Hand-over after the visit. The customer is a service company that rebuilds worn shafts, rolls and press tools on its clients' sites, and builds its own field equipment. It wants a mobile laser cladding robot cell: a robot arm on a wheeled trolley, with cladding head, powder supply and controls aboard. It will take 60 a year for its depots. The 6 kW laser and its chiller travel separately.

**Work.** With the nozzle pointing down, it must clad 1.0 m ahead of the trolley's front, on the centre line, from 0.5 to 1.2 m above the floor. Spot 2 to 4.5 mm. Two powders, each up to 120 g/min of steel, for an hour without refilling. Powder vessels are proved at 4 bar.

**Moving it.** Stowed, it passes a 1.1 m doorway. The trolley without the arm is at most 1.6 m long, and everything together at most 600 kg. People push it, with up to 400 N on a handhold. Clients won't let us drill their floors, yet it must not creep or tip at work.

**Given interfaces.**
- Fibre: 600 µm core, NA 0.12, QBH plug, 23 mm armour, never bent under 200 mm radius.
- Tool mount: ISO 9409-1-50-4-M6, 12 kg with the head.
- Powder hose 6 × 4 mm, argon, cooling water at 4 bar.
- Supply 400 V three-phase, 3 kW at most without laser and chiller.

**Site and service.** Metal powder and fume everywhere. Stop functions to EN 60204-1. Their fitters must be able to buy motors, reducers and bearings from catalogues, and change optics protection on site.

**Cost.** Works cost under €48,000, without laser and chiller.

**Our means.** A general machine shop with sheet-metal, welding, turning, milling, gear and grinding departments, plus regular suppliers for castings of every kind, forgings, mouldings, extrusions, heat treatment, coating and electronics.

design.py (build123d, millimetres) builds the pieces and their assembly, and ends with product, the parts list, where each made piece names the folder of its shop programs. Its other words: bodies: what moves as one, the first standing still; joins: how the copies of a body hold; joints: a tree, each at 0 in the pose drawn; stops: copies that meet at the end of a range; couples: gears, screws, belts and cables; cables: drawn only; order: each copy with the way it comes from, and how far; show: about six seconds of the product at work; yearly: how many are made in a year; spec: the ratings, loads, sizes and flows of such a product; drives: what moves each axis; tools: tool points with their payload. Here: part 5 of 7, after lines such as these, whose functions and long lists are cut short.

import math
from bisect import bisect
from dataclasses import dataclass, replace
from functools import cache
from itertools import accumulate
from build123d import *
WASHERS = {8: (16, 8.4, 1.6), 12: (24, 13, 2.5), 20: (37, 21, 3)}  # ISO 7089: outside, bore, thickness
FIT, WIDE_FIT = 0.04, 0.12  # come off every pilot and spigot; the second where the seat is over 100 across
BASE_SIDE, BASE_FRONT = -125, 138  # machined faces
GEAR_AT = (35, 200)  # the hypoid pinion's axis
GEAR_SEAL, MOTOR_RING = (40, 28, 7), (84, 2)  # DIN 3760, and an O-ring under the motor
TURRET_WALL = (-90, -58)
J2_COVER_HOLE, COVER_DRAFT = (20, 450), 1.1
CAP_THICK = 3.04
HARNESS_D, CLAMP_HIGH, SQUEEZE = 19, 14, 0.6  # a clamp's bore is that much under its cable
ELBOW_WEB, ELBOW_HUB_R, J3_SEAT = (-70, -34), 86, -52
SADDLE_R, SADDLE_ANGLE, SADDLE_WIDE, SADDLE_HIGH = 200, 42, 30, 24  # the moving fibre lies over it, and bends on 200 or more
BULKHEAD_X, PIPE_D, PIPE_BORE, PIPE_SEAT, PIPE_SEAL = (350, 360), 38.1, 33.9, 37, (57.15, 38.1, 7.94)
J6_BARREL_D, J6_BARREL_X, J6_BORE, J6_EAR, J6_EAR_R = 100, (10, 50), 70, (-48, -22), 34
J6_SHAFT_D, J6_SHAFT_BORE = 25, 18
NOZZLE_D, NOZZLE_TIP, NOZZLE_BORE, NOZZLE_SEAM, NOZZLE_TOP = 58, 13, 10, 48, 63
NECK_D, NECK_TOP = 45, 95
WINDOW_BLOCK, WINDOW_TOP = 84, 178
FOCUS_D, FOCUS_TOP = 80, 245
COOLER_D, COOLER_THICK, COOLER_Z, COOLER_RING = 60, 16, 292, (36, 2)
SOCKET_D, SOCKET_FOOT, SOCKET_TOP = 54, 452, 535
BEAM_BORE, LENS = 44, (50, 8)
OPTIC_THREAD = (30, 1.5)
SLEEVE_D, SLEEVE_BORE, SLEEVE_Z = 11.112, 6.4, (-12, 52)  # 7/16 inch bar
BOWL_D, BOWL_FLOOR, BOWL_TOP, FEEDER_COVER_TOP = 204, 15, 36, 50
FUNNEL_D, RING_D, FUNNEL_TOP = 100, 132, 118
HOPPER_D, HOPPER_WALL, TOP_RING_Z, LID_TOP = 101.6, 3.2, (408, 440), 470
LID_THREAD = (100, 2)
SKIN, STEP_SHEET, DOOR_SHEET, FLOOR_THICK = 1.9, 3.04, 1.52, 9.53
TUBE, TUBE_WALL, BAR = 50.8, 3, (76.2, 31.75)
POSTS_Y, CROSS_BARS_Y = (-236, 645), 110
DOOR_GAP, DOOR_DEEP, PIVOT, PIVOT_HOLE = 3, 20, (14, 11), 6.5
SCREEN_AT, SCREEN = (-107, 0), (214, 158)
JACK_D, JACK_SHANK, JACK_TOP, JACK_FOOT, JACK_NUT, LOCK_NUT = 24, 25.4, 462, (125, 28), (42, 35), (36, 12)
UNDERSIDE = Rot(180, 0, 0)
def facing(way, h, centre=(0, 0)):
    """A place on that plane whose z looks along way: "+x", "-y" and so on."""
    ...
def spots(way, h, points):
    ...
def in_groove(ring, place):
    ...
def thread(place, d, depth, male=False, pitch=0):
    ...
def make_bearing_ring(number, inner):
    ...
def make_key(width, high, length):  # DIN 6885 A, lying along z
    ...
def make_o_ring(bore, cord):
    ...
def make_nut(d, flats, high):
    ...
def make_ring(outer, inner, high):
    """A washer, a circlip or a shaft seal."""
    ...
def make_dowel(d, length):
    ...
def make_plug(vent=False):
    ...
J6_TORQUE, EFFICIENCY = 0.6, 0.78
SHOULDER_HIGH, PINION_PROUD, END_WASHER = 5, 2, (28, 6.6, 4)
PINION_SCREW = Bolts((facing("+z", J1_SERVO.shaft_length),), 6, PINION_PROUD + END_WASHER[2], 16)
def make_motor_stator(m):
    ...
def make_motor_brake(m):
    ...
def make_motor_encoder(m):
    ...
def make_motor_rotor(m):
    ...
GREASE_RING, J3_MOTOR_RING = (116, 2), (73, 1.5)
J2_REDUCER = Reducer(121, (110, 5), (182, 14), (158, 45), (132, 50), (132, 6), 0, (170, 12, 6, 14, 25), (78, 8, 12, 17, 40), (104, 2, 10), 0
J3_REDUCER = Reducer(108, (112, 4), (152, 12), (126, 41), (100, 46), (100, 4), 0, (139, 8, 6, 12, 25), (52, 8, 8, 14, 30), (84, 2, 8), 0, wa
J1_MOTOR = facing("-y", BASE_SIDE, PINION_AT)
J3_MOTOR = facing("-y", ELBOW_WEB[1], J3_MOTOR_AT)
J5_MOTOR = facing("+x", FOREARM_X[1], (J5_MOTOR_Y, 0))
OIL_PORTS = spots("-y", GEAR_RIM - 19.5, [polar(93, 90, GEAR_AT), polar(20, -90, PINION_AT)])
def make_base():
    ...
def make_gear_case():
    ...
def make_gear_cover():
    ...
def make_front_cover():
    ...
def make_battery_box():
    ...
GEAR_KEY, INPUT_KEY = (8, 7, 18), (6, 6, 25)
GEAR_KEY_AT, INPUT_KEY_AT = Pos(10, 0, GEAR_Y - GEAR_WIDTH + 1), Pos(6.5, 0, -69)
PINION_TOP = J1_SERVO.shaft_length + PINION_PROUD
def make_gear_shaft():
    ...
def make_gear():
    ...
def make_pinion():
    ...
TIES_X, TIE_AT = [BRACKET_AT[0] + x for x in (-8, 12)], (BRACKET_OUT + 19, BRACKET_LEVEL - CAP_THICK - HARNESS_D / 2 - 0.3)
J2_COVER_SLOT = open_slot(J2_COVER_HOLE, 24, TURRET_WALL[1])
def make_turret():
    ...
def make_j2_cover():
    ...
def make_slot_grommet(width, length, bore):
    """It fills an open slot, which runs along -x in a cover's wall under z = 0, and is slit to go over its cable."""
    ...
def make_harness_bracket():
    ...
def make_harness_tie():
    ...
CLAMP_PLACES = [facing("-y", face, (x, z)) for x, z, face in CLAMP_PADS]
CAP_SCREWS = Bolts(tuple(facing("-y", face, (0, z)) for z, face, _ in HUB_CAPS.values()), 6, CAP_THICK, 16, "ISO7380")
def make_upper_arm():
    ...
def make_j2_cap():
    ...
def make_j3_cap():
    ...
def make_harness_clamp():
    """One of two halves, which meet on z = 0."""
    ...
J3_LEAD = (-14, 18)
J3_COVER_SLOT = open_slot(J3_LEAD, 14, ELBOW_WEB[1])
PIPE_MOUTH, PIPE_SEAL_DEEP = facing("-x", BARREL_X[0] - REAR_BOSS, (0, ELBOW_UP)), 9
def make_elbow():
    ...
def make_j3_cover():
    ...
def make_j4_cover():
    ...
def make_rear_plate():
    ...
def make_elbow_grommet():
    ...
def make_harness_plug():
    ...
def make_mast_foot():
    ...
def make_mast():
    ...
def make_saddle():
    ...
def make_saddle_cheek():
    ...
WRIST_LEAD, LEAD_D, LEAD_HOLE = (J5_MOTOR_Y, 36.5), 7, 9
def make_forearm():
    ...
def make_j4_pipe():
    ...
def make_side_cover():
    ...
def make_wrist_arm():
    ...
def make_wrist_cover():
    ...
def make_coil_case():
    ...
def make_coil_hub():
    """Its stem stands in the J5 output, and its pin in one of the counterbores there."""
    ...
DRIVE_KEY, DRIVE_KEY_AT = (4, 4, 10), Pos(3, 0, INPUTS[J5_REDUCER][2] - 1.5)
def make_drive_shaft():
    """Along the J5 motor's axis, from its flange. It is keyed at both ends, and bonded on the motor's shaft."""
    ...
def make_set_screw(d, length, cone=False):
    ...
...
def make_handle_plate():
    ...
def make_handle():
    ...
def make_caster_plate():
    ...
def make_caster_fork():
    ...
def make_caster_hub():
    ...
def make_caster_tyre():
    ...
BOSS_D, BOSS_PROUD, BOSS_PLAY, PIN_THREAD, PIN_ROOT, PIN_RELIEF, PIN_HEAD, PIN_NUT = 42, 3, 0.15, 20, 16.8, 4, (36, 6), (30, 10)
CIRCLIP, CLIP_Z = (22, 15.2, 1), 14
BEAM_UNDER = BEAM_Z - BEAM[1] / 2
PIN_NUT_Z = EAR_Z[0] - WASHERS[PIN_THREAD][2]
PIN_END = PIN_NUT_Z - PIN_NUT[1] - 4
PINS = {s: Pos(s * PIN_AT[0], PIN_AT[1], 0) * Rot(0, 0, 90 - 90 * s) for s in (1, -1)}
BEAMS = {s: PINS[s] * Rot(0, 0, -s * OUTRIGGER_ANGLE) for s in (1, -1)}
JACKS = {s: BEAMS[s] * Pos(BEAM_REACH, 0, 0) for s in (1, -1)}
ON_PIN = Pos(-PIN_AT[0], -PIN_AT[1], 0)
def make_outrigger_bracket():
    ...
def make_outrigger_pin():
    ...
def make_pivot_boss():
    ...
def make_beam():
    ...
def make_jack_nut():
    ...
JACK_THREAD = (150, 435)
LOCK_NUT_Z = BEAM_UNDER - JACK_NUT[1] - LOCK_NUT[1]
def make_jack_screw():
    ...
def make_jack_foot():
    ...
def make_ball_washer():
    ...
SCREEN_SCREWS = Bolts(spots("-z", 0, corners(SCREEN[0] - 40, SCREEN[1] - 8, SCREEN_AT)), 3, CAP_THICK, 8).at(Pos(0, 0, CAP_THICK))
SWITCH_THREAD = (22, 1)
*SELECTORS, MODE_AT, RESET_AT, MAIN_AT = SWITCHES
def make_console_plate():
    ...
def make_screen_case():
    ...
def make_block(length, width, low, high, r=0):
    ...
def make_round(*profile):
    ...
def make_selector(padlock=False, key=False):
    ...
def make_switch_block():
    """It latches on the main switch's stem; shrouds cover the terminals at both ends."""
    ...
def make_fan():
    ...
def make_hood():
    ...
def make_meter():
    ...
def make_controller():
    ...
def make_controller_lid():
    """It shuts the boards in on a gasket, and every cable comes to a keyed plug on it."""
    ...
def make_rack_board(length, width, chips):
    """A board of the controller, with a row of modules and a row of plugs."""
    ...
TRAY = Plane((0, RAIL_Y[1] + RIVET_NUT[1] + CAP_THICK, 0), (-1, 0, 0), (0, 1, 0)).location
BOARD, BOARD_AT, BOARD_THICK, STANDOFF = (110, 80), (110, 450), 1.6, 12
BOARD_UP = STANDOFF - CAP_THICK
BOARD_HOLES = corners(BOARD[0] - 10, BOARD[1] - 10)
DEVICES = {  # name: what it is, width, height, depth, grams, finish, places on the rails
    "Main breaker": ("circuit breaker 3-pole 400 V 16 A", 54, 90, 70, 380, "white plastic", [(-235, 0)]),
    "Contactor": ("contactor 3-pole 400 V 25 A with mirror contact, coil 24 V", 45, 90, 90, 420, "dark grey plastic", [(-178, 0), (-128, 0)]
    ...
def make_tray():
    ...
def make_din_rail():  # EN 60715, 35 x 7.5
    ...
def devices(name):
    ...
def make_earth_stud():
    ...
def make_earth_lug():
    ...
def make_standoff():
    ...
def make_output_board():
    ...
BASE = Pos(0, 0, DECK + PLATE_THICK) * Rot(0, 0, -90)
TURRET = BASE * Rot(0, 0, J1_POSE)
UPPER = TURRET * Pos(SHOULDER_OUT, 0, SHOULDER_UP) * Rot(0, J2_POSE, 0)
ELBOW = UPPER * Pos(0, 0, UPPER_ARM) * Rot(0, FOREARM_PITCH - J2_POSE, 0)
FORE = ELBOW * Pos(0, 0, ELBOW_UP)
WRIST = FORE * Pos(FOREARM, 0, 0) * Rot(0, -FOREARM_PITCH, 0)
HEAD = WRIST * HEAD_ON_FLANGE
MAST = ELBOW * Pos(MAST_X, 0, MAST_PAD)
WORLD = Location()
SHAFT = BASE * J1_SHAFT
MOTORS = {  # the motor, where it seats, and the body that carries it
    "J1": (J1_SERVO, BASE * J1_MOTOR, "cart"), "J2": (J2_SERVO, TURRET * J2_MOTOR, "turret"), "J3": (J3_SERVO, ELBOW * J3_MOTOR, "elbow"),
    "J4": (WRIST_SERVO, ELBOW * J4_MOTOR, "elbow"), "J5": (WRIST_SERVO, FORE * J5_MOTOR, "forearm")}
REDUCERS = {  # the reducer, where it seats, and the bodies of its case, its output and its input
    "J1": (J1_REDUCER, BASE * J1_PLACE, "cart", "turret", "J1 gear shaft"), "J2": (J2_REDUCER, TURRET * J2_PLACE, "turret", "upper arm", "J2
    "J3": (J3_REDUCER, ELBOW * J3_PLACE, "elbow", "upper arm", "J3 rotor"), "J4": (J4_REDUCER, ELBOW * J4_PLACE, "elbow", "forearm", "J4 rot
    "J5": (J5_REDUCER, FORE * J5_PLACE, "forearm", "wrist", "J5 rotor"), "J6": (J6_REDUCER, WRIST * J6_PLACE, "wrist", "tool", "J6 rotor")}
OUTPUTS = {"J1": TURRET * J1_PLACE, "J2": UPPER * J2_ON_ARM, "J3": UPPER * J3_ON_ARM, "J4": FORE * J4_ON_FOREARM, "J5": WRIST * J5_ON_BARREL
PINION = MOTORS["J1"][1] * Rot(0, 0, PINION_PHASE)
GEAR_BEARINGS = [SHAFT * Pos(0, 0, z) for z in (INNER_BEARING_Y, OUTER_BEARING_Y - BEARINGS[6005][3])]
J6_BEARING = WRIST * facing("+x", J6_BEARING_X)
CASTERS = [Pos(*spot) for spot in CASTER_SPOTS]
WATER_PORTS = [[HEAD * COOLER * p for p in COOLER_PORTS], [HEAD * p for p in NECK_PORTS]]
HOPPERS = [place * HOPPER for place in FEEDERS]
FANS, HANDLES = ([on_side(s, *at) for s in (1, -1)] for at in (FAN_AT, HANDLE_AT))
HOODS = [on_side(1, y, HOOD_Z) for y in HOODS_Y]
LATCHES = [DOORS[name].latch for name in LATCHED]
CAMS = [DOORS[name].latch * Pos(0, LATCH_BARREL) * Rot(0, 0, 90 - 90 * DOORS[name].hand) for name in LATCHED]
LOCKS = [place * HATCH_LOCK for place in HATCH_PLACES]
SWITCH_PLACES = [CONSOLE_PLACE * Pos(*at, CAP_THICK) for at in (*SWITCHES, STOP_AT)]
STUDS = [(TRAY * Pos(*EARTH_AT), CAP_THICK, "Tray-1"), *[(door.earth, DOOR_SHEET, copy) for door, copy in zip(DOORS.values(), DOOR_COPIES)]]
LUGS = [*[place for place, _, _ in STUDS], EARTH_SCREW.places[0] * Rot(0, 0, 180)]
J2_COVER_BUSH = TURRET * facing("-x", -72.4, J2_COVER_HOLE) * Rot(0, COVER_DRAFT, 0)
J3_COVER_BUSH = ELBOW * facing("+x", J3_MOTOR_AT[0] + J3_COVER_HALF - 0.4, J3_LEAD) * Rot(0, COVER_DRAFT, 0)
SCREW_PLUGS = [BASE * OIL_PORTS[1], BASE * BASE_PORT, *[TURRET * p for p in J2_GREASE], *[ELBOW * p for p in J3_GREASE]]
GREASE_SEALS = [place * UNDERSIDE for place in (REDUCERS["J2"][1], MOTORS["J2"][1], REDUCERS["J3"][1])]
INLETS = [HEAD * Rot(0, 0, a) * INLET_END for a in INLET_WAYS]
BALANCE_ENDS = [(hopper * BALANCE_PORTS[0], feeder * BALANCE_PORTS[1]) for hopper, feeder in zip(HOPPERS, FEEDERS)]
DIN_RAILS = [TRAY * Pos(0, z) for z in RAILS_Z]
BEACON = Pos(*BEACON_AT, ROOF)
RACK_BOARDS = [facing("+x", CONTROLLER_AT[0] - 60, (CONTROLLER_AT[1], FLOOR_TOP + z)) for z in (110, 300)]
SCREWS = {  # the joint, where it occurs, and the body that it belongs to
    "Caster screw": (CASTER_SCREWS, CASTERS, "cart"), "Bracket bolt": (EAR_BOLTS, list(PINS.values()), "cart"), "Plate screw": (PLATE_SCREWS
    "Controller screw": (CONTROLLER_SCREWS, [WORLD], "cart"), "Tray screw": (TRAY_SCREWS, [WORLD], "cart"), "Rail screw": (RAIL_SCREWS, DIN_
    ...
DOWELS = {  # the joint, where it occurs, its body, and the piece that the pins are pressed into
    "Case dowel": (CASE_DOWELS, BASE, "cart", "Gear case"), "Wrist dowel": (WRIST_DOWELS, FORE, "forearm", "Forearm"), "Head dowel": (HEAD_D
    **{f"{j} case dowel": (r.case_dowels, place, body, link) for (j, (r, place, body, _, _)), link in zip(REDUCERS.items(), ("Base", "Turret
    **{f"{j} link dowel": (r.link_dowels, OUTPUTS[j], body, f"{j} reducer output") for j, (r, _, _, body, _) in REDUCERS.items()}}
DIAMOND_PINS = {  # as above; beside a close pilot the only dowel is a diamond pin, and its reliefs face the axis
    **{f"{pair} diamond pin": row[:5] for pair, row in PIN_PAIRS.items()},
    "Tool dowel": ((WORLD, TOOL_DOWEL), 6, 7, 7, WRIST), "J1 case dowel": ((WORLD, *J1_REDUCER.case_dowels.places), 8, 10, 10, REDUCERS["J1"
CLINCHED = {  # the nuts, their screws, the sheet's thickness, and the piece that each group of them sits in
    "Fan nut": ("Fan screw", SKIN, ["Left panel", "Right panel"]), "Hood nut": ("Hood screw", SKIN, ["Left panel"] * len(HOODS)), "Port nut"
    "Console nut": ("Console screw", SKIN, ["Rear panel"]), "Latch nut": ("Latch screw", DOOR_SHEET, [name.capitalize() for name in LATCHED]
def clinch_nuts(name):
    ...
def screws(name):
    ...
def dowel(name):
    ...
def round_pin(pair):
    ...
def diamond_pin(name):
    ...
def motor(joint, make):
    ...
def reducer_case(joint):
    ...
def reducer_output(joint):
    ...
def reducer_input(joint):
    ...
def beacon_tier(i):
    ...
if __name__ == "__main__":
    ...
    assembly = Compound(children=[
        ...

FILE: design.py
        *[p * make_caster_pad() for p in CASTERS],  # Caster pad
        *[facing("+y", RAIL_Y[0], (s * RAIL_X, FLOOR_TOP + TUBE / 2)) * make_rail() for s in (1, -1)],  # Rail
        *[Pos(s * RAIL_X, y, POST_FOOT) * make_post() for y in POSTS_Y for s in (1, -1)],  # Post
        *[facing("+y", TOP_RAIL_FRONT, (s * RAIL_X, DECK_UNDER - TUBE / 2)) * make_top_rail() for s in (1, -1)],  # Top rail
        *[Pos(0, s * CROSS_BARS_Y, 0) * make_cross_bar() for s in (1, -1)],  # Cross bar
        *[Pos((s - 1) * (INSIDE - BAR[1] / 2), 0, 0) * make_bracket_pad() for s in (1, -1)],  # Bracket pad
        WORLD * make_front_tie(),  # Front tie-1
        *[p * UNDERSIDE * make_rivet_nut() for p in TRAY_SCREWS.places],  # Rivet nut
        WORLD * make_left_panel(),  # Left panel-1
        WORLD * make_right_panel(),  # Right panel-1
        WORLD * make_deck(),  # Deck-1
        STEP_FACE * make_step_front(),  # Step front-1
        WORLD * make_step_top(),  # Step top-1
        WORLD * make_cabinet_wall(),  # Cabinet wall-1
        WORLD * make_roof(),  # Roof-1
        WORLD * make_rear_panel(),  # Rear panel-1
        *[p * make_pivot() for door in DOORS.values() for p in door.pivots],  # Door pivot
        *[p * facing("+y", -9, (0, -PIVOT[1])) * make_dowel(6, 16) for door in DOORS.values() for p in door.pivots],  # Pivot pin
        *[door.pivots[1] * facing("+y", -DOOR_GAP, (0, -PIVOT[1])) * make_ring(*PIVOT_WASHER) for door in DOORS.values()],  # Pivot washer
        *[door.catch * make_catch() for door in DOORS.values()],  # Door catch
        DOORS["left door"].place * make_door_seal("left door"),  # Left door seal-1
        DOORS["right door"].place * make_door_seal("right door"),  # Right door seal-1
        DOORS["rear door"].place * make_door_seal("rear door"),  # Rear door seal-1
        DOORS["left hatch"].place * make_door_seal("left hatch"),  # Left hatch seal-1
        DOORS["right hatch"].place * make_door_seal("right hatch"),  # Right hatch seal-1
        DOORS["left door"].place * make_left_door(),  # Left door-1
        DOORS["right door"].place * make_right_door(),  # Right door-1
        DOORS["rear door"].place * make_rear_door(),  # Rear door-1
        *[p * make_hatch() for p in HATCH_PLACES],  # Hatch
        *[p * make_latch_body() for p in LATCHES],  # Latch body
        *[p * make_latch_cam() for p in CAMS],  # Latch cam
        *[p * make_lock_body() for p in LOCKS],  # Lock body
        *[p * make_lock_plug() for p in LOCKS],  # Lock plug
        *[p * make_lock_cam() for p in LOCKS],  # Lock cam
        *[p * Pos(0, 0, -DOOR_SHEET - LOCK_NUT_SIZE[1]) * make_nut(LOCK_THREAD[0], *LOCK_NUT_SIZE) for p in LOCKS],  # Hatch nut
        *[DOORS[name].place * Pos(0, 5, -DOOR_SHEET) * make_block(*FILTER_MAT[:2], -FILTER_MAT[2], 0) for name in LATCHED[:2]],  # Filter mat
        *[p * make_handle() for p in HANDLES],  # Handle
        *[p * make_handle_plate() for p in HANDLES],  # Handle plate
        *[p * make_fan() for p in FANS],  # Fan
        *[p * make_hood() for p in HOODS],  # Connector
        *[p * make_meter() for p in METERS],  # Flow meter
        *[p * Pos(0, -38) * make_round((18, 30), (18, 43), (16, 44)) for p in METERS],  # Meter knob
        PORT_PLACE * make_port_plate(),  # Port plate-1
        PORT_PLACE * make_grommet(),  # Grommet-1
        *[p * make_caster_plate() for p in CASTERS],  # Caster plate
        *[p * make_caster_fork() for p in CASTERS],  # Caster fork
        *[p * make_caster_hub() for p in CASTERS],  # Caster hub
        *[p * make_caster_tyre() for p in CASTERS],  # Caster tyre
        *[p * make_outrigger_bracket() for p in PINS.values()],  # Outrigger bracket
        *[p * make_outrigger_pin() for p in PINS.values()],  # Outrigger pin
        *[p * ON_PIN * at * Pos(0, 0, -17) * make_dowel(10, 30) for p in PINS.values() for at in EAR_DOWELS],  # Bracket dowel
        *[p * Pos(0, 0, PIN_NUT_Z) * make_ring(*WASHERS[PIN_THREAD]) for p in PINS.values()],  # Pin washer
        *[p * Pos(0, 0, PIN_NUT_Z - PIN_NUT[1]) * make_nut(PIN_THREAD, *PIN_NUT) for p in PINS.values()],  # Pin nut
        *[p * make_pivot_boss() for p in BEAMS.values()],  # Pivot boss
        *[p * make_beam() for p in BEAMS.values()],  # Beam
        *[p * make_jack_nut() for p in JACKS.values()],  # Jack nut
        *[p * make_jack_screw() for p in JACKS.values()],  # Jack screw
        *[p * make_jack_foot() for p in JACKS.values()],  # Jack foot
        *[p * make_ball_washer() for p in JACKS.values()],  # Ball washer
        *[p * Pos(0, 0, CLIP_Z) * make_ring(*CIRCLIP) for p in JACKS.values()],  # Circlip
        *[p * Pos(0, 0, LOCK_NUT_Z) * make_nut(JACK_D, *LOCK_NUT) for p in JACKS.values()],  # Lock nut
        WORLD * make_arm_plate(),  # Arm plate-1
        *[CABLE_CLAMP * turn * make_cable_clamp() for turn in (WORLD, UNDERSIDE)],  # Cable clamp
        *[CABLE_CLAMP * p * UNDERSIDE * make_nut(6, 10, 5.2) for p in PINCH_BOLTS.places],  # Pinch nut
        # controls
        WORLD * make_controller(),  # Controller-1
        WORLD * make_controller_lid(),  # Controller lid-1
        RACK_BOARDS[0] * make_rack_board(420, 190, 6),  # Servo amplifier-1
        RACK_BOARDS[1] * make_rack_board(420, 150, 4),  # Main board-1
        TRAY * make_tray(),  # Tray-1
        *[p * make_din_rail() for p in DIN_RAILS],  # DIN rail
        *devices("Main breaker"),  # Main breaker
        *devices("Contactor"),  # Contactor
        *devices("Power supply"),  # Power supply
        *devices("Circuit protector"),  # Circuit protector
        *devices("Safety relay"),  # Safety relay
        *devices("Enabling relay"),  # Enabling relay
        *devices("PLC"),  # PLC
        *devices("Terminals"),  # Terminals
        *devices("Feeder drive"),  # Feeder drive
        *devices("Gas valve"),  # Gas valve
        *devices("Regulator"),  # Regulator
        *devices("Shield gas valve"),  # Shield gas valve
        *[TRAY * Pos(*BOARD_AT, -CAP_THICK) * Pos(*p) * make_standoff() for p in BOARD_HOLES],  # Standoff
        *[p * Pos(0, 0, -sheet) * make_earth_stud() for p, sheet, _ in STUDS],  # Earth stud
        *[p * make_earth_lug() for p in LUGS],  # Earth lug
        *[p * Pos(0, 0, 1) * make_ring(10, 5.3, 0.5) for p in LUGS],  # Earth lock washer
        *[p * Pos(0, 0, 1.5) * make_nut(5, 8, 4.7) for p, _, _ in STUDS],  # Earth nut
        TRAY * Pos(*BOARD_AT, BOARD_UP) * make_output_board(),  # Output board-1
        CONSOLE_PLACE * make_console_plate(),  # Console plate-1
        CONSOLE_PLACE * make_screen_case(),  # Touch panel-1
        CONSOLE_PLACE * Pos(*SCREEN_AT) * Pos(0, 9) * make_block(153.8, 85.8, 10, 11.8),  # Screen-1
        *[p * make_selector() for p in SWITCH_PLACES[:len(SELECTORS)]],  # Selector
        CONSOLE_PLACE * Pos(*MODE_AT, CAP_THICK) * make_selector(key=True),  # Mode switch-1
        CONSOLE_PLACE * Pos(*RESET_AT, CAP_THICK) * make_selector(),  # Reset switch-1
        CONSOLE_PLACE * Pos(*MAIN_AT, CAP_THICK) * make_selector(padlock=True),  # Main switch-1
        CONSOLE_PLACE * Pos(*MAIN_AT, CAP_THICK) * make_switch_block(),  # Main switch block-1
        SWITCH_PLACES[-1] * make_round((19, -45), (19, -16), (22, -16), (22, 0), (58, 0), (58, 2), (30, 2), (30, 16)),  # Stop switch-1
        SWITCH_PLACES[-1] * make_round((24, 16), (24, 21), (40, 21), (40, 29), (32, 34)),  # Stop button-1
        *[p * Pos(0, 0, -CAP_THICK - 5) * make_nut(SWITCH_THREAD[0], 27, 5) for p in SWITCH_PLACES],  # Switch nut
        beacon_tier(0),  # Beacon foot-1
        beacon_tier(1),  # Green lamp-1
        beacon_tier(2),  # Yellow lamp-1
        beacon_tier(3),  # Red lamp-1
        beacon_tier(4),  # Beacon cap-1
        BEACON * Pos(0, 0, -SKIN - 6) * make_nut(24, 30, 6),  # Beacon nut-1
        # feeders
        *[p * make_bowl() for p in FEEDERS],  # Bowl
        *[p * make_gearmotor_case() for p in FEEDERS],  # Gearmotor
        *[p * make_gearmotor_shaft() for p in FEEDERS],  # Gearmotor shaft
        *[p * make_disc() for p in FEEDERS],  # Disc
        *[p * DISC_SET_SCREW * make_set_screw(4, 6) for p in FEEDERS],  # Disc set screw
        *[p * Pos(0, 0, SEAL_BOSS[1] - SHAFT_SEAL[2]) * make_ring(*SHAFT_SEAL) for p in FEEDERS],  # Shaft seal
        *[in_groove(COVER_RING, p * Pos(0, 0, BOWL_TOP)) for p in FEEDERS],  # Cover seal
        *[in_groove(OUTLET_RING, p * facing("-z", FEEDER_COVER_TOP, OUTLET_AT)) for p in FEEDERS],  # Outlet seal
        *[in_groove(FUNNEL_RING, p * facing("-z", FEEDER_COVER_TOP)) for p in HOPPERS],  # Funnel seal
        *[in_groove(HOPPER_RING, p * at) for p in HOPPERS for at in HOPPER_SEATS],  # Hopper seal
        *[p * Pos(0, 0, TOP_RING_Z[1] - 2) * make_o_ring(*LID_RING) for p in HOPPERS],  # Lid seal
        *[p * make_elbow_fitting() for pair in BALANCE_ENDS for p in pair],  # Balance fitting
        *[p * RELIEF_PORT * make_elbow_fitting(True) for p in HOPPERS],  # Relief valve
        *[p * make_feeder_cover() for p in FEEDERS],  # Feeder cover
        *[p * Pos(*at) * make_shoe() for p in FEEDERS for at in (HOPPER_AT, OUTLET_AT)],  # Shoe
        *[p * Pos(*at, (SHOE_COLLAR_Z[1] + FEEDER_COVER_TOP - SHOE_PAD[2]) / 2) * make_ring(*SHOE_PAD) for p in FEEDERS for at in (HOPPER_AT, OUTLET_AT)],  # Shoe pad
        *[p * Pos(*OUTLET_AT) * make_outlet() for p in FEEDERS],  # Outlet
        *[p * make_funnel() for p in HOPPERS],  # Funnel
        *[p * make_hopper() for p in HOPPERS],  # Hopper
        *[p * Pos(*at) * make_cage_rod() for p in HOPPERS for at in ROD_SPOTS],  # Cage rod
        *[p * make_top_ring() for p in HOPPERS],  # Top ring
        *[p * make_lid() for p in HOPPERS],  # Lid
        *[p * at * make_fitting() for p in FEEDERS for at in FEEDER_PORTS],  # Feeder fitting
        # arm
        BASE * make_base(),  # Base-1
        round_pin("Foot"),  # Foot dowel-1
        diamond_pin("Foot diamond pin"),  # Foot diamond pin-1
        BASE * make_gear_case(),  # Gear case-1
        BASE * make_gear_cover(),  # Gear cover-1
        BASE * facing("+y", BASE_SIDE, GEAR_AT) * make_ring(*GEAR_SEAL),  # Gear seal-1
        in_groove(MOTOR_RING, BASE * J1_MOTOR * UNDERSIDE),  # Motor seal-1
        *[in_groove(GREASE_RING, p) for p in GREASE_SEALS],  # Grease seal
        in_groove(J3_MOTOR_RING, ELBOW * J3_MOTOR * UNDERSIDE),  # J3 motor seal-1
        BASE * OIL_PORTS[0] * make_plug(True),  # Breather-1
        *[p * make_plug() for p in SCREW_PLUGS],  # Screw plug
        round_pin("Gear"),  # Gear dowel-1
        diamond_pin("Gear diamond pin"),  # Gear diamond pin-1

        BASE * make_front_cover(),  # Front cover-1
        BASE * make_battery_box(),  # Battery box-1
        SHAFT * make_gear_shaft(),  # Gear shaft-1
        SHAFT * make_gear(),  # Gear-1
        SHAFT * GEAR_KEY_AT * make_key(*GEAR_KEY),  # Gear key-1
        SHAFT * INPUT_KEY_AT * make_key(*INPUT_KEY),  # Input key-1
        GEAR_BEARINGS[0] * make_bearing_ring(6906, True),  # Case bearing inner-1
        GEAR_BEARINGS[0] * make_bearing_ring(6906, False),  # Case bearing outer-1
        GEAR_BEARINGS[1] * make_bearing_ring(6005, True),  # Gear bearing inner-1
        GEAR_BEARINGS[1] * make_bearing_ring(6005, False),  # Gear bearing outer-1
        PINION * make_pinion(),  # Pinion-1
        PINION * Pos(0, 0, PINION_TOP) * make_ring(*END_WASHER),  # Pinion washer-1
        TURRET * make_turret(),  # Turret-1
        TURRET * make_j2_cover(),  # J2 cover-1
        J2_COVER_BUSH * make_slot_grommet(2 * J2_COVER_SLOT[1][2], J2_COVER_HOLE[0] - TURRET_WALL[1], HARNESS_D),  # Harness grommet-1
        TURRET * make_harness_bracket(),  # Harness bracket-1
        *[TURRET * Pos(x, 0) * make_harness_tie() for x in TIES_X],  # Harness tie
        UPPER * make_upper_arm(),  # Upper arm-1
        *J2_REDUCER.link_bolts.washers(OUTPUTS["J2"]),  # J2 link washer
        *J3_REDUCER.link_bolts.washers(OUTPUTS["J3"]),  # J3 link washer
        UPPER * CAP_SCREWS.places[0] * make_j2_cap(),  # J2 cap-1
        UPPER * CAP_SCREWS.places[1] * make_j3_cap(),  # J3 cap-1
        *[UPPER * p * Pos(0, 0, CLAMP_HIGH) * turn * make_harness_clamp() for turn in (UNDERSIDE, WORLD) for p in CLAMP_PLACES],  # Harness clamp
        ELBOW * make_elbow(),  # Elbow-1
        ELBOW * make_j3_cover(),  # J3 cover-1
        J3_COVER_BUSH * make_slot_grommet(2 * J3_COVER_SLOT[1][2], J3_LEAD[0] - ELBOW_WEB[1], LEAD_D),  # J3 lead grommet-1
        ELBOW * make_j4_cover(),  # J4 cover-1
        ELBOW * make_rear_plate(),  # Rear plate-1
        ELBOW * PIPE_MOUTH * Pos(0, 0, -PIPE_SEAL_DEEP) * make_ring(*PIPE_SEAL),  # Pipe seal-1
        ELBOW * make_elbow_grommet(),  # Elbow grommet-1
        ELBOW * make_harness_plug(),  # Harness plug-1
        MAST * make_mast_foot(),  # Mast foot-1
        MAST * make_mast(),  # Mast-1
        MAST * make_saddle(),  # Saddle-1
        *[MAST * Pos(0, y, 0) * make_saddle_cheek() for y in (SADDLE_WIDE / 2, -SADDLE_WIDE / 2 - CAP_THICK)],  # Saddle cheek
        FORE * make_forearm(),  # Forearm-1
        FORE * make_j4_pipe(),  # J4 pipe-1
        FORE * make_side_cover(),  # Side cover-1
        FORE * make_wrist_arm(),  # Wrist arm-1
        FORE * make_wrist_cover(),  # Wrist cover-1
        FORE * J5_MOTOR * make_drive_shaft(),  # Drive shaft-1
        FORE * J5_MOTOR * DRIVE_KEY_AT * make_key(*DRIVE_KEY),  # Drive key-1
        FORE * make_coil_case(),  # Coil case-1
        WRIST * make_coil_hub(),  # Coil hub-1
        WRIST * make_j6_housing(),  # J6 housing-1
        WRIST * make_j6_shaft(),  # J6 shaft-1
        J6_BEARING * make_bearing_ring(6805, True),  # J6 bearing inner-1
        J6_BEARING * make_bearing_ring(6805, False),  # J6 bearing outer-1
        WRIST * facing("+x", J6_BARREL_X[0]) * make_ring(*J6_SEAL),  # J6 seal-1
        WRIST * make_j6_ring(J6_BORE - FIT, 44, J6_STATOR_X),  # J6 stator-1
        WRIST * make_j6_ring(43, J6_SHAFT_D + FIT, J6_STATOR_X),  # J6 rotor-1
        WRIST * make_j6_ring(J6_BRAKE_D - FIT, 44, J6_BRAKE_X, 0.5),  # J6 brake-1
        WRIST * make_j6_ring(43, J6_SHAFT_D + FIT, J6_BRAKE_X),  # J6 brake hub-1
        WRIST * make_j6_ring(J6_ENCODER_D - FIT, 44, J6_ENCODER_X, 0.5),  # J6 encoder-1
        WRIST * make_j6_ring(43, J6_SHAFT_D + FIT, J6_ENCODER_X),  # J6 encoder disc-1
        WRIST * make_tool_flange(),  # Tool flange-1
        diamond_pin("Tool dowel"),  # Tool dowel-1
        motor("J1", make_motor_stator),  # J1 stator-1
        motor("J1", make_motor_brake),  # J1 brake-1
        motor("J1", make_motor_encoder),  # J1 encoder-1
        motor("J1", make_motor_rotor),  # J1 rotor-1
        motor("J2", make_motor_stator),  # J2 stator-1
        motor("J2", make_motor_brake),  # J2 brake-1
        motor("J2", make_motor_encoder),  # J2 encoder-1
        motor("J2", make_motor_rotor),  # J2 rotor-1
        motor("J3", make_motor_stator),  # J3 stator-1
        motor("J3", make_motor_brake),  # J3 brake-1
        motor("J3", make_motor_encoder),  # J3 encoder-1
        motor("J3", make_motor_rotor),  # J3 rotor-1
        motor("J4", make_motor_stator),  # J4 stator-1
        motor("J4", make_motor_brake),  # J4 brake-1
        motor("J4", make_motor_encoder),  # J4 encoder-1
        motor("J4", make_motor_rotor),  # J4 rotor-1
        motor("J5", make_motor_stator),  # J5 stator-1
        motor("J5", make_motor_brake),  # J5 brake-1
        motor("J5", make_motor_encoder),  # J5 encoder-1
        motor("J5", make_motor_rotor),  # J5 rotor-1
        reducer_case("J1"),  # J1 reducer case-1
        reducer_output("J1"),  # J1 reducer output-1
        reducer_input("J1"),  # J1 reducer input-1
        reducer_case("J2"),  # J2 reducer case-1
        reducer_output("J2"),  # J2 reducer output-1
        reducer_input("J2"),  # J2 reducer input-1
        reducer_case("J3"),  # J3 reducer case-1
        reducer_output("J3"),  # J3 reducer output-1
        reducer_input("J3"),  # J3 reducer input-1
        reducer_case("J4"),  # J4 reducer case-1
        reducer_output("J4"),  # J4 reducer output-1
        reducer_input("J4"),  # J4 reducer input-1
        reducer_case("J5"),  # J5 reducer case-1
        reducer_output("J5"),  # J5 reducer output-1
        reducer_input("J5"),  # J5 reducer input-1
        reducer_case("J6"),  # J6 reducer case-1
        reducer_output("J6"),  # J6 reducer output-1
        reducer_input("J6"),  # J6 reducer input-1
        # head
        HEAD * make_head_bracket(),  # Head bracket-1
        HEAD * make_main_block(),  # Main block-1
        HEAD * make_front_strip(),  # Front strip-1
        HEAD * make_side_plate(),  # Side plate-1
        HEAD * make_focus_barrel(),  # Focus barrel-1
        HEAD * make_centring_plate(),  # Centring plate-1
        *[HEAD * p * make_set_screw(*CENTRING_SCREW, True) for p in CENTRING_PLACES],  # Centring screw
        HEAD * make_window_block(),  # Window block-1
        HEAD * make_drawer(),  # Drawer-1
        HEAD * Pos(0, 0, GLASS_UNDER) * make_optic(*GLASS),  # Cover glass-1
        in_groove(GLASS_RING, HEAD * Pos(0, 0, GLASS_UNDER)),  # Glass seal-1
        HEAD * Pos(0, 0, WINDOW_TOP) * make_slide_ring(),  # Slide ring-1
        HEAD * Pos(0, 0, LENS_SEAT) * make_optic(LENS[0] - 0.1, LENS[1], 2),  # Lens-1
        in_groove(LENS_RING, HEAD * Pos(0, 0, FOCUS_TOP + SPIGOT)),  # Lens seal-1
        HEAD * make_collimator_cell(),  # Collimator cell-1
        HEAD * Pos(0, 0, COLLIMATOR_Z - 3) * make_optic(CELL_BORE - FIT, 5, 1.5),  # Collimator lens-1
        HEAD * KNOB_AT * make_knob(25),  # Spot knob-1
        HEAD * make_lower_barrel(),  # Lower barrel-1
        HEAD * make_neck(),  # Neck-1
        HEAD * make_nozzle_body(),  # Nozzle body-1
        HEAD * make_inner_cone(),  # Inner cone-1
        HEAD * make_nozzle_cone(),  # Nozzle cone-1
        *[HEAD * Rot(0, 0, a) * make_inlet_tube() for a in INLET_WAYS],  # Inlet tube
        *[p * make_inlet_sleeve() for p in INLETS],  # Inlet sleeve
        *[p * Pos(0, 0, SLEEVE_Z[1]) * make_fitting() for p in INLETS],  # Powder fitting
        HEAD * make_collimator_barrel(),  # Collimator barrel-1
        HEAD * make_upper_block(),  # Upper block-1
        *[HEAD * p * Pos(0, 0, HOSE_CLAMP[1]) * turn * make_hose_clamp() for p in HOSE_CLAMP_PLACES for turn in (UNDERSIDE, WORLD)],  # Hose clamp
        HEAD * COOLER * make_cooler(),  # Cooler-1
        in_groove(COOLER_RING, HEAD * COOLER * UNDERSIDE),  # Cooler seal-1
        *[p * make_fitting() for pair in WATER_PORTS for p in pair],  # Water fitting
        HEAD * make_socket_flange(),  # Socket flange-1
        HEAD * make_fibre_socket(),  # Fibre socket-1
        *[HEAD * p * make_elbow_fitting() for p in SOCKET_PORTS],  # Socket fitting
        HEAD * make_fibre_lock(),  # Fibre lock-1
        HEAD * make_fibre(),  # Fibre-1
        *[HEAD * p * make_fitting() for p in HEAD_PORTS],  # Head fitting
        # dowels, screws and nuts
        dowel("Case dowel"),  # Case dowel-1
        diamond_pin("Case diamond pin"),  # Case diamond pin-1
        dowel("Wrist dowel"),  # Wrist dowel-1
        diamond_pin("Wrist diamond pin"),  # Wrist diamond pin-1
        dowel("Head dowel"),  # Head dowel-1
        diamond_pin("Head diamond pin"),  # Head diamond pin-1
        diamond_pin("J1 case dowel"),  # J1 case dowel-1
        dowel("J2 case dowel"),  # J2 case dowel-1
        dowel("J3 case dowel"),  # J3 case dowel-1
        dowel("J4 case dowel"),  # J4 case dowel-1
        dowel("J5 case dowel"),  # J5 case dowel-1
        dowel("J6 case dowel"),  # J6 case dowel-1
        dowel("J1 link dowel"),  # J1 link dowel-1
        dowel("J2 link dowel"),  # J2 link dowel-1
        diamond_pin("J2 link diamond pin"),  # J2 link diamond pin-1
        dowel("J3 link dowel"),  # J3 link dowel-1
        diamond_pin("J3 link diamond pin"),  # J3 link diamond pin-1
        dowel("J4 link dowel"),  # J4 link dowel-1
        dowel("J5 link dowel"),  # J5 link dowel-1
        diamond_pin("J5 link diamond pin"),  # J5 link diamond pin-1
        dowel("J6 link dowel"),  # J6 link dowel-1
        *clinch_nuts("Fan nut"),  # Fan nut
        *clinch_nuts("Hood nut"),  # Hood nut
        *clinch_nuts("Port nut"),  # Port nut
        *clinch_nuts("Console nut"),  # Console nut
        *clinch_nuts("Latch nut"),  # Latch nut
        *clinch_nuts("Rail nut"),  # Rail nut
        *screws("Cable clamp screw"),  # Cable clamp screw
        *screws("Pinch bolt"),  # Pinch bolt
        *screws("Earth screw"),  # Earth screw
        *screws("Caster screw"),  # Caster screw
        *screws("Bracket bolt"),  # Bracket bolt
        *screws("Plate screw"),  # Plate screw
        *screws("Controller screw"),  # Controller screw
        *screws("Tray screw"),  # Tray screw
        *screws("Rail screw"),  # Rail screw
        *screws("Board screw"),  # Board screw
        *screws("Fan screw"),  # Fan screw
        *screws("Handle screw"),  # Handle screw
        *screws("Hood screw"),  # Hood screw
        *screws("Meter screw"),  # Meter screw
        *screws("Port screw"),  # Port screw
        *screws("Console screw"),  # Console screw
        *screws("Screen screw"),  # Screen screw
        *screws("Latch screw"),  # Latch screw
        *screws("Lock screw"),  # Lock screw
        *screws("Bowl screw"),  # Bowl screw
        *screws("Gearmotor screw"),  # Gearmotor screw
        *screws("Disc screw"),  # Disc screw
        *screws("Feeder cover screw"),  # Feeder cover screw
        *screws("Funnel screw"),  # Funnel screw
        *screws("Outlet screw"),  # Outlet screw
        *screws("Ring screw"),  # Ring screw
        *screws("Foot screw"),  # Foot screw
        *screws("Gear case screw"),  # Gear case screw
        *screws("Gear cover screw"),  # Gear cover screw
        *screws("Front cover screw"),  # Front cover screw
        *screws("Battery screw"),  # Battery screw
        *screws("J2 cover screw"),  # J2 cover screw
        *screws("Harness bracket screw"),  # Harness bracket screw
        *screws("Cap screw"),  # Cap screw
        *screws("Clamp screw"),  # Clamp screw
        *screws("J3 cover screw"),  # J3 cover screw
        *screws("J4 cover screw"),  # J4 cover screw
        *screws("Rear plate screw"),  # Rear plate screw
        *screws("Mast screw"),  # Mast screw
        *screws("Plug screw"),  # Plug screw
        *screws("Side cover screw"),  # Side cover screw
        *screws("Wrist screw"),  # Wrist screw
        *screws("Wrist cover screw"),  # Wrist cover screw
        *screws("Tool screw"),  # Tool screw
        *screws("Head screw"),  # Head screw
        *screws("Lower screw"),  # Lower screw
        *screws("Focus screw"),  # Focus screw
        *screws("Tie screw"),  # Tie screw
        *screws("Socket screw"),  # Socket screw
        *screws("Strip screw"),  # Strip screw
        *screws("Side plate screw"),  # Side plate screw
        *screws("Cooler screw"),  # Cooler screw
        *screws("Drawer screw"),  # Drawer screw
        *screws("Hose clamp screw"),  # Hose clamp screw
        *screws("Pinion screw"),  # Pinion screw
        *screws("J1 motor screw"),  # J1 motor screw
        *screws("J2 motor screw"),  # J2 motor screw
        *screws("J3 motor screw"),  # J3 motor screw
        *screws("J4 motor screw"),  # J4 motor screw
        *screws("J5 motor screw"),  # J5 motor screw
        *screws("J1 case screw"),  # J1 case screw
        *screws("J2 case screw"),  # J2 case screw
        *screws("J3 case screw"),  # J3 case screw
        *screws("J4 case screw"),  # J4 case screw
        *screws("J5 case screw"),  # J5 case screw
        *screws("J6 case screw"),  # J6 case screw
        *screws("J1 link screw"),  # J1 link screw
        *screws("J2 link screw"),  # J2 link screw
        *screws("J3 link screw"),  # J3 link screw
        *screws("J4 link screw"),  # J4 link screw
        *screws("J5 link screw"),  # J5 link screw
        *screws("J6 link screw"),  # J6 link screw
    ])


# ================================================================ product
STEEL, S355, SHEET, C45, ALLOY, IRON = "mild steel S235", "structural steel S355", "steel DC01", "steel C45", "alloy steel 42CrMo4", "cast iron"
CAST, BLOCK, STAINLESS = "aluminium A356", "aluminium 6061-T6", "stainless steel 304"
WHITE, BLUE, YELLOW, GREY, BLACK = "#ececee paint", "#29a9e6 paint", "#f0d020 paint", "#3c3c40 paint", "#222224 paint"
MADE = {
    (STEEL, WHITE): ["Floor", "Caster pad", "Rail", "Post", "Top rail", "Cross bar", "Bracket pad", "Front tie", "Arm plate"],
    (SHEET, WHITE): ["Left panel", "Right panel", "Deck", "Step front", "Step top", "Cabinet wall", "Roof", "Rear panel", "Port plate"],
    (SHEET, BLUE): ["Left door", "Right door", "Rear door", "Hatch"],
    (SHEET, BLACK): ["Console plate", "Harness bracket"],
    (SHEET, YELLOW): ["J2 cap", "J3 cap"],
    (SHEET, "zinc steel"): ["Tray"],
    (STEEL, "zinc steel"): ["Handle plate"],
    (S355, WHITE): ["Outrigger bracket"],
    (S355, YELLOW): ["Beam", "Pivot boss", "Jack nut"],
    (STEEL, GREY): ["Mast foot", "Mast", "Saddle", "Saddle cheek"],
    (C45, "blackened steel"): ["Jack screw", "Jack foot", "Tool flange"],
    (C45, "steel"): ["Gear shaft", "Drive shaft", "J6 shaft"],
    (ALLOY, "steel"): ["Gear", "Pinion", "Outrigger pin"],
    (IRON, GREY): ["Base", "Gear case"],
    (IRON, YELLOW): ["Turret"],
    (CAST, GREY): ["Gear cover", "Front cover", "J4 cover"],
    (CAST, YELLOW): ["J2 cover", "Upper arm", "Elbow", "J3 cover", "Forearm", "Side cover"],
    (BLOCK, GREY): ["Rear plate", "Wrist arm", "Wrist cover", "J6 housing"],
    (BLOCK, "#222224 anodised"): ["Head bracket", "Main block", "Side plate", "Cooler", "Window block", "Drawer", "Lower barrel", "Upper block", "Lid", "Harness clamp", "Hose clamp", "Cable clamp", "J4 pipe"],
    (BLOCK, "#29a9e6 anodised"): ["Bowl", "Feeder cover", "Outlet", "Funnel", "Cage rod", "Top ring", "Centring plate", "Front strip"],
    (BLOCK, "aluminium"): ["Focus barrel", "Collimator barrel", "Socket flange"],
    (STAINLESS, "chrome"): ["Inlet sleeve", "Disc", "Neck", "Inlet tube"],
    ("copper", "copper"): ["Nozzle body", "Nozzle cone", "Inner cone"],
    ("PTFE", "white plastic"): ["Slide ring"],
    ("acetal (POM)", "black plastic"): ["Shoe"],
    ("acrylic", "clear"): ["Hopper"],
    ("FR4", "green plastic"): ["Output board"]}
OPTIC_ENDS = {"Neck": (NECK_TOP + 9, 6, True), "Lower barrel": (NECK_TOP + 12, 12, False), "Socket flange": (SOCKET_FOOT, 12, False)}
THREADS = {  # between pieces that are not standard
    **{name: [thread(Pos(0, 0, z), OPTIC_THREAD[0], depth, male, OPTIC_THREAD[1])] for name, (z, depth, male) in OPTIC_ENDS.items()},
    **{name: [thread(Pos(0, 0, z), CONE_THREAD[0], z - CONE_THREAD_Z, male, CONE_THREAD[1])] for name, z, male in (("Nozzle body", NOZZLE_SEAM - 1.5 * CONE_THREAD[1], True), ("Nozzle cone", NOZZLE_SEAM, False))},
    "Inner cone": [thread(Pos(0, 0, TIP_THREAD_Z[1]), TIP_THREAD[0], TIP_THREAD_Z[1] - TIP_THREAD_Z[0], False, TIP_THREAD[1])],
    "Outrigger pin": [thread(Pos(0, 0, PIN_NUT_Z), PIN_THREAD, PIN_NUT_Z - PIN_END, True)],
    "Lid": [thread(Pos(0, 0, TOP_RING_Z[1] - 4), LID_THREAD[0], 7, True, LID_THREAD[1])], "Top ring": [thread(Pos(0, 0, TOP_RING_Z[1] - 4), LID_THREAD[0], 8, False, LID_THREAD[1])],
    "Cage rod": [thread(Pos(0, 0, FUNNEL_TOP - 2), 6, 8, True)], "Funnel": [thread(p, 6, 12) for p in spots("+z", FUNNEL_TOP, ROD_SPOTS)],
    "Jack screw": [thread(Pos(0, 0, JACK_THREAD[1]), JACK_D, JACK_THREAD[1] - JACK_THREAD[0], True)], "Jack nut": [thread(Pos(0, 0, BEAM_UNDER), JACK_D, JACK_NUT[1])]}
THREADS["Nozzle body"].append(thread(Pos(0, 0, TIP_RELIEF), TIP_THREAD[0], TIP_RELIEF - TIP_THREAD_Z[0], True, TIP_THREAD[1]))


def unit(name, *parts):
    """The pieces of one bought unit: name, finish, grams, and the threads that it has."""
    return {piece: {"bought": name, "finish": finish, "grams": grams, **({"threads": threads[0]} if threads else {})} for piece, finish, grams, *threads in parts}


def servo(joint, power, grams):
    shares = (("stator", "#2a2a2c paint", 0.6), ("brake", "#2a2a2c paint", 0.17), ("encoder", "#c0281e plastic", 0.03), ("rotor", "steel", 0.2))
    tapped = lambda part: [PINION_SCREW.threads()] if part == "rotor" and MOTORS[joint][0].shoulder else []
    return unit(f"AC servo motor 400 V {power} {MOTORS[joint][0].torque} N m, with oil seal, 24 V brake and absolute encoder", *[(f"{joint} {part}", finish, round(share * grams), *tapped(part)) for part, finish, share in shares])


def reducer(joint, kind, grams, input_grams):
    r = REDUCERS[joint][0]
    return unit(f"{kind} reducer {r.ratio}:1, flange {r.flange[0]}, with output bearing and seals", (f"{joint} reducer case", BLACK, round(0.55 * grams)),
                (f"{joint} reducer output", BLACK, round(0.44 * grams), *([] if r.from_behind else [r.link_bolts.threads()])), (f"{joint} reducer input", "steel", input_grams))


STUD, PLUG_STUD = [thread(WORLD, 6, 5, True)], [thread(WORLD, 8, 8, True)]
SWITCH_STUD = [thread(WORLD, SWITCH_THREAD[0], 16, True, SWITCH_THREAD[1])]
BOUGHT = {
    **{name: {"bought": f"{bolts.kind} M{bolts.d}x{bolts.length}"} for name, (bolts, _, _) in SCREWS.items()},
    **{name: {"bought": f"CLINCH M{SCREWS[screw][0].d}"} for name, (screw, _, _) in CLINCHED.items()},
    **{name: {"bought": f"ISO2338 {pins.d}x{pins.length}"} for name, (pins, *_) in DOWELS.items() if name not in DIAMOND_PINS},
    **{name: {"bought": f"hardened and ground diamond locating pin, press-fit shank {d} p6 x {pressed}, head {d - FIT:g} x {proud}", "finish": "steel", "grams": round(0.005 * d * d * (pressed + proud))}
       for name, (_, d, pressed, proud, _) in DIAMOND_PINS.items()},
    **{f"{name} seal": {"bought": f"ORING {bore}x{cord}"} for name, (bore, cord) in {
        "Cooler": COOLER_RING, "Cover": COVER_RING, "Funnel": FUNNEL_RING, "Outlet": OUTLET_RING, "Hopper": HOPPER_RING, "Lid": LID_RING, "Motor": MOTOR_RING, "Lens": LENS_RING, "Glass": GLASS_RING,
        "Grease": GREASE_RING, "J3 motor": J3_MOTOR_RING}.items()},
    **{name: {"bought": size} for name, size in {
        "Bracket dowel": "ISO2338 10x30", "Earth stud": "STUD M5x12", "Earth lock washer": "DIN137 M5", "Earth nut": "ISO4032 M5", "Foot dowel": "ISO2338 8x35",
        "Pinch nut": "ISO4032 M6", "Pin nut": "ISO4035 M20", "Pin washer": "ISO7089 M20", "Lock nut": "ISO4035 M24", "Gear dowel": "ISO2338 6x16", "Disc set screw": "ISO4026 M4x6",
        "J2 link washer": "ISO7089 M12", "J3 link washer": "ISO7089 M8",
        "Pivot pin": "ISO2338 6x16", "Standoff": "STANDOFF M3x12", "Gear bearing inner": "BEARING 6005", "Gear bearing outer": "BEARING 6005",
        "J6 bearing inner": "BEARING 6805", "J6 bearing outer": "BEARING 6805"}.items()},
    **servo("J1", "1.5 kW", 5600), **servo("J2", "2.5 kW", 9800), **servo("J3", "1 kW", 3900), **servo("J4", "400 W", 1300), **servo("J5", "400 W", 1300),
    **reducer("J1", "hollow hypoid", 19000, 110), **reducer("J2", "cycloidal", 7800, 105), **reducer("J3", "cycloidal", 4400, 85),
    **reducer("J4", "hollow hypoid", 5200, 9), **reducer("J5", "hollow right-angle", 1100, 10), **reducer("J6", "hollow strain wave", 750, 48),
    **unit(f"frameless servo motor 70, 400 V 300 W {J6_TORQUE} N m, with 24 V ring brake and absolute ring encoder", ("J6 stator", "copper", 160), ("J6 rotor", "steel", 70),
           ("J6 brake", "steel", 120), ("J6 brake hub", "steel", 45), ("J6 encoder", "green plastic", 12), ("J6 encoder disc", "steel", 15)),
    **unit("key DIN 6885 A 8x7x18", ("Gear key", "steel", 7)), **unit("key DIN 6885 A 6x6x25", ("Input key", "steel", 7)), **unit("key DIN 6885 A 4x4x10", ("Drive key", "steel", 1)),
    **unit("deep groove ball bearing 6906, 30x47x9", ("Case bearing inner", "steel", 15), ("Case bearing outer", "steel", 33)), **unit("shaft end washer 28 x 6.6 x 4", ("Pinion washer", "blackened steel", 18)),
    **unit("screw plug M8 with sealing collar", ("Screw plug", "blackened steel", 6, PLUG_STUD)), **unit("breather plug M8", ("Breather", "blackened steel", 6, PLUG_STUD)),
    **unit("flat-cable coil in its cassette, 12 cores 400 V 3 A, for one turn each way", ("Coil case", "black plastic", 25), ("Coil hub", "black plastic", 20)),
    **unit("set screw ISO 4027 M5x25, cone point", ("Centring screw", "blackened steel", 3, [thread(WORLD, CENTRING_SCREW[0], CENTRING_SCREW[1] - 2, True)])),
    **unit("encoder battery holder 6 V, four alkaline AA cells and a fuse", ("Battery box", "#3c3c40 plastic", 220)), **unit("keyed angle plug with socket, 48 poles 400 V 10 A", ("Harness plug", "black plastic", 160)),
    **unit("geared servo motor 24 V 100 W, 50:1", ("Gearmotor", "black plastic", 1500), ("Gearmotor shaft", "steel", 90, DISC_SCREW.threads())),
    **unit("swivel caster 150 with brake, 350 kg", ("Caster plate", "zinc steel", 700), ("Caster fork", "zinc steel", 1100), ("Caster hub", "#d8d8d8 paint", 1300), ("Caster tyre", "#e6dc78 plastic", 330)),
    **unit("weld-on socket for a concealed door pivot", ("Door pivot", "steel", 30)), **unit("weld-on door keeper with magnet", ("Door catch", "steel", 110)),
    **unit("keyed quarter-turn cabinet latch with detent", ("Latch body", "chrome", 110), ("Latch cam", "chrome", 50)),
    **unit("keyed cam lock 19, quarter turn", ("Lock body", "chrome", 25, [thread(WORLD, LOCK_THREAD[0], DOOR_DEEP, True, LOCK_THREAD[1])]), ("Lock plug", "chrome", 25, LOCK_SCREW.threads())),
    **unit("straight cam 45 for a cam lock", ("Lock cam", "zinc steel", 16)),
    **unit("thin nut M19x1", ("Hatch nut", "zinc steel", 3, [thread(Pos(0, 0, LOCK_NUT_SIZE[1]), LOCK_THREAD[0], LOCK_NUT_SIZE[1], False, LOCK_THREAD[1])])),
    **unit("knurled knob M6x25", ("Spot knob", "chrome", 28, [thread(WORLD, 6, 25, True)])),
    "Rivet nut": {"bought": "rivet nut M6, flat head", "finish": "zinc steel", "grams": 4, "set": True, "threads": [thread(Pos(0, 0, RIVET_NUT[2]), 6, RIVET_NUT[2])]},
    **unit("circlip DIN 471 16x1", ("Circlip", "blackened steel", 1)), **unit("spherical washer DIN 6319 C 17, hardened", ("Ball washer", "blackened steel", 13)),
    "Gear seal": {"bought": "radial shaft seal DIN 3760 28x40x7, NBR", "material": "rubber", "finish": "black rubber", "grams": 8},
    "Pivot washer": {"bought": "nylon washer 12 x 6.4 x 1", "material": "PA6", "finish": "white plastic", "grams": 0.1},
    "J6 seal": {"bought": "radial shaft seal without spring G 25x33x4, NBR", "material": "rubber", "finish": "black rubber", "grams": 2},
    "Pipe seal": {"bought": "radial shaft seal with dust lip 1 1/2 x 2 1/4 x 5/16 inch, NBR", "material": "rubber", "finish": "black rubber", "grams": 20},
    "Elbow grommet": {"bought": "slit rubber cable bush 14, for a 7 mm cable", "material": "rubber", "finish": "black rubber", "grams": 2},
    **{f"{name.capitalize()} seal": {"bought": f"self-adhesive closed-cell EPDM sponge tape {DOOR_SEAL[1]} x {DOOR_SEAL[0]} with a slip skin, {2 * sum(door.size) + 12} long", "material": "foam", "finish": "black rubber",
                                     "grams": round(0.02 * sum(door.size))} for name, door in DOORS.items()},
    "Shoe pad": {"bought": "silicone sponge ring 24 x 6 x 6, closed cell", "material": "foam", "finish": "black rubber", "grams": 0.6},
    "Filter mat": {"bought": "filter mat ISO ePM10, 540 x 260 x 10", "material": "felt", "finish": "white plastic", "grams": 40},
    "Shaft seal": {"bought": "dry-running PTFE lip seal with dust lip 14x24x7, 10 bar", "material": "PTFE", "finish": "black plastic", "grams": 5},
    "Harness tie": {"bought": "cable tie 3.6", "material": "PA6", "finish": "black plastic", "grams": 1},
    **unit("bow handle 180", ("Handle", "black plastic", 150, HANDLE_SCREWS.threads())),
    **unit("filter fan 24 V 4 W", ("Fan", "black plastic", 380)), **unit("hooded modular connector 10B, with inserts for 400 V 16 A, signals or gas", ("Connector", "#9a9ca0 paint", 330)),
    **unit("argon flow meter 10 l/min with needle valve", ("Flow meter", "#dfe3e6 plastic", 140, METER_SCREWS.threads()), ("Meter knob", "black plastic", 10)),
    "Grommet": {"bought": "membrane grommet 60", "material": "rubber", "finish": "black rubber", "grams": 14},
    **{name: {"bought": f"slit rubber grommet for an open slot {slot}", "material": "rubber", "finish": "black rubber", "grams": grams} for name, slot, grams in (("Harness grommet", 24, 18), ("J3 lead grommet", 14, 3))},
    **unit("ring terminal M5, 2.5 mm2", ("Earth lug", "zinc steel", 1)),
    **unit("six-axis robot controller 400 V 2 kVA, with two-channel stop and safe torque off inputs, closed to IP54, with its heat sink outside", ("Controller", "#55585c paint", 26000), ("Controller lid", "#55585c paint", 3000),
           ("Servo amplifier", "green plastic", 7500), ("Main board", "green plastic", 2500)),
    **unit("DIN rail 35 x 7.5", ("DIN rail", "zinc steel", 190)),

    **{name: {"bought": what, "finish": finish, "grams": grams} for name, (what, _, _, _, grams, finish, _) in DEVICES.items()},
    **unit("7 inch touch panel 24 V 8 W", ("Touch panel", "#c8c8c8 plastic", 800, SCREEN_SCREWS.threads()), ("Screen", "#1c2a3a plastic", 90)),
    **unit("selector switch 22 mm, 24 V 3 A", ("Selector", "black plastic", 60, SWITCH_STUD)),
    **unit("key selector switch 22 mm, automatic or teach, three changeover contacts 24 V 3 A", ("Mode switch", "black plastic", 80, SWITCH_STUD)),
    **unit("spring-return selector switch 22 mm, two make contacts 24 V 3 A", ("Reset switch", "black plastic", 60, SWITCH_STUD)),
    **unit("switch-disconnector 3-pole 400 V 25 A for a 22.5 hole, padlockable when off, with terminal shrouds", ("Main switch", "black plastic", 50, SWITCH_STUD), ("Main switch block", "grey plastic", 170)),
    **unit("emergency stop switch 22 mm, two break contacts 24 V 3 A", ("Stop switch", "#f0d020 plastic", 70, SWITCH_STUD), ("Stop button", "#d02018 plastic", 15)),
    **unit("switch nut M22x1", ("Switch nut", "black plastic", 2, [thread(Pos(0, 0, 5), SWITCH_THREAD[0], 5, False, SWITCH_THREAD[1])])),
    **unit("stack light 24 V 6 W, three colours", ("Beacon foot", "#ececee plastic", 120, [thread(WORLD, 24, 14, True, 1.5)]), ("Green lamp", "#62c018 plastic", 210),
           ("Yellow lamp", "#ecdc10 plastic", 90), ("Red lamp", "#e01c24 plastic", 90), ("Beacon cap", "#ececee plastic", 25)),
    **unit("lock nut M24x1.5", ("Beacon nut", "zinc steel", 14, [thread(Pos(0, 0, 6), 24, 6, False, 1.5)])),
    **unit("push-in fitting M6, for 6 mm tube", ("Feeder fitting", "chrome", 9, STUD), ("Head fitting", "chrome", 9, STUD), ("Water fitting", "chrome", 9, STUD), ("Powder fitting", "chrome", 9, STUD)),
    **unit("push-in swivel elbow M6, for 6 mm tube", ("Balance fitting", "chrome", 12, STUD), ("Socket fitting", "chrome", 12, STUD)),
    **unit("relief valve M6, set to 2 bar, with a hand vent and a sintered filter", ("Relief valve", "chrome", 14, STUD)),
    "Lens": {"bought": f"fused silica focusing lens 50, f {FOCUS_F}", "material": "glass", "finish": "clear", "grams": 38},
    **unit(f"fused silica collimator f {COLLIMATOR_F}, in its cell 44", ("Collimator cell", "aluminium", 65, [thread(CELL_PORT, 6, (BEAM_BORE - CELL_BORE) / 2)]), ("Collimator lens", "clear", 9)),
    "Cover glass": {"bought": "fused silica cover glass 34 x 2", "material": "glass", "finish": "clear", "grams": 4},
    **unit("armoured laser fibre 600 um with QBH plug and socket", ("Fibre socket", BLUE, 300, [thread(Pos(0, 0, SOCKET_FOOT), OPTIC_THREAD[0], 10, True, OPTIC_THREAD[1]), *[thread(p, 6, 7) for p in SOCKET_PORTS]]),
           ("Fibre lock", "chrome", 200), ("Fibre", "#f0dc28 plastic", 300))}
COUNTS = {
    "Caster pad": 4, "Rail": 2, "Post": 4, "Top rail": 2, "Cross bar": 2, "Bracket pad": 2, "Door pivot": 10, "Pivot pin": 10, "Door catch": 5, "Handle": 2, "Fan": 2, "Connector": 4, "Standoff": 4, "DIN rail": 2,
    "Selector": len(SELECTORS), "Switch nut": len(SWITCH_PLACES), "Harness clamp": 4, "Hose clamp": 2 * len(HOSE_CLAMP_PLACES), "Saddle cheek": 2, "Inlet tube": 4, "Inlet sleeve": 4, "Head fitting": len(HEAD_PORTS), "Water fitting": 4,
    "Rivet nut": len(TRAY_SCREWS.places), "Cable clamp": 2, "Pinch nut": len(PINCH_BOLTS.places), "Harness tie": len(TIES_X), "Powder fitting": len(INLETS), "Socket fitting": len(SOCKET_PORTS), "Centring screw": len(CENTRING_PLACES),
    **{f"{j} link washer": len(r.link_bolts.places) for j, (r, *_) in REDUCERS.items() if r.washers},
    **{name: len(SCREWS[screw][0].places) * len(sheets) for name, (screw, _, sheets) in CLINCHED.items()},
    **{name: len(device[6]) for name, device in DEVICES.items()}, **{name: len(bolts.places) * len(frames) for name, (bolts, frames, _) in SCREWS.items()}}


def each(*names):
    """Every copy of these pieces."""
    return [copy for name in names for copy in ([name] if name.split("-")[-1].isdigit() else [f"{name}-{i + 1}" for i in range(COUNTS.get(name, 1))])]


def nth(i, *names, of=1):
    """The copies that belong to the i-th of several like groups, each group having so many."""
    return [f"{name}-{i * of + k + 1}" for name in names for k in range(of)]


def screws_at(name, i):
    return nth(i, name, of=len(SCREWS[name][0].places))


def nuts_in(sheet):
    return [nut for name, (screw, _, sheets) in CLINCHED.items() for i, piece in enumerate(sheets) if piece == sheet for nut in nth(i, name, of=len(SCREWS[screw][0].places))]


def earth_set(i):
    return nth(i, "Earth stud", "Earth lug", "Earth lock washer", "Earth nut")
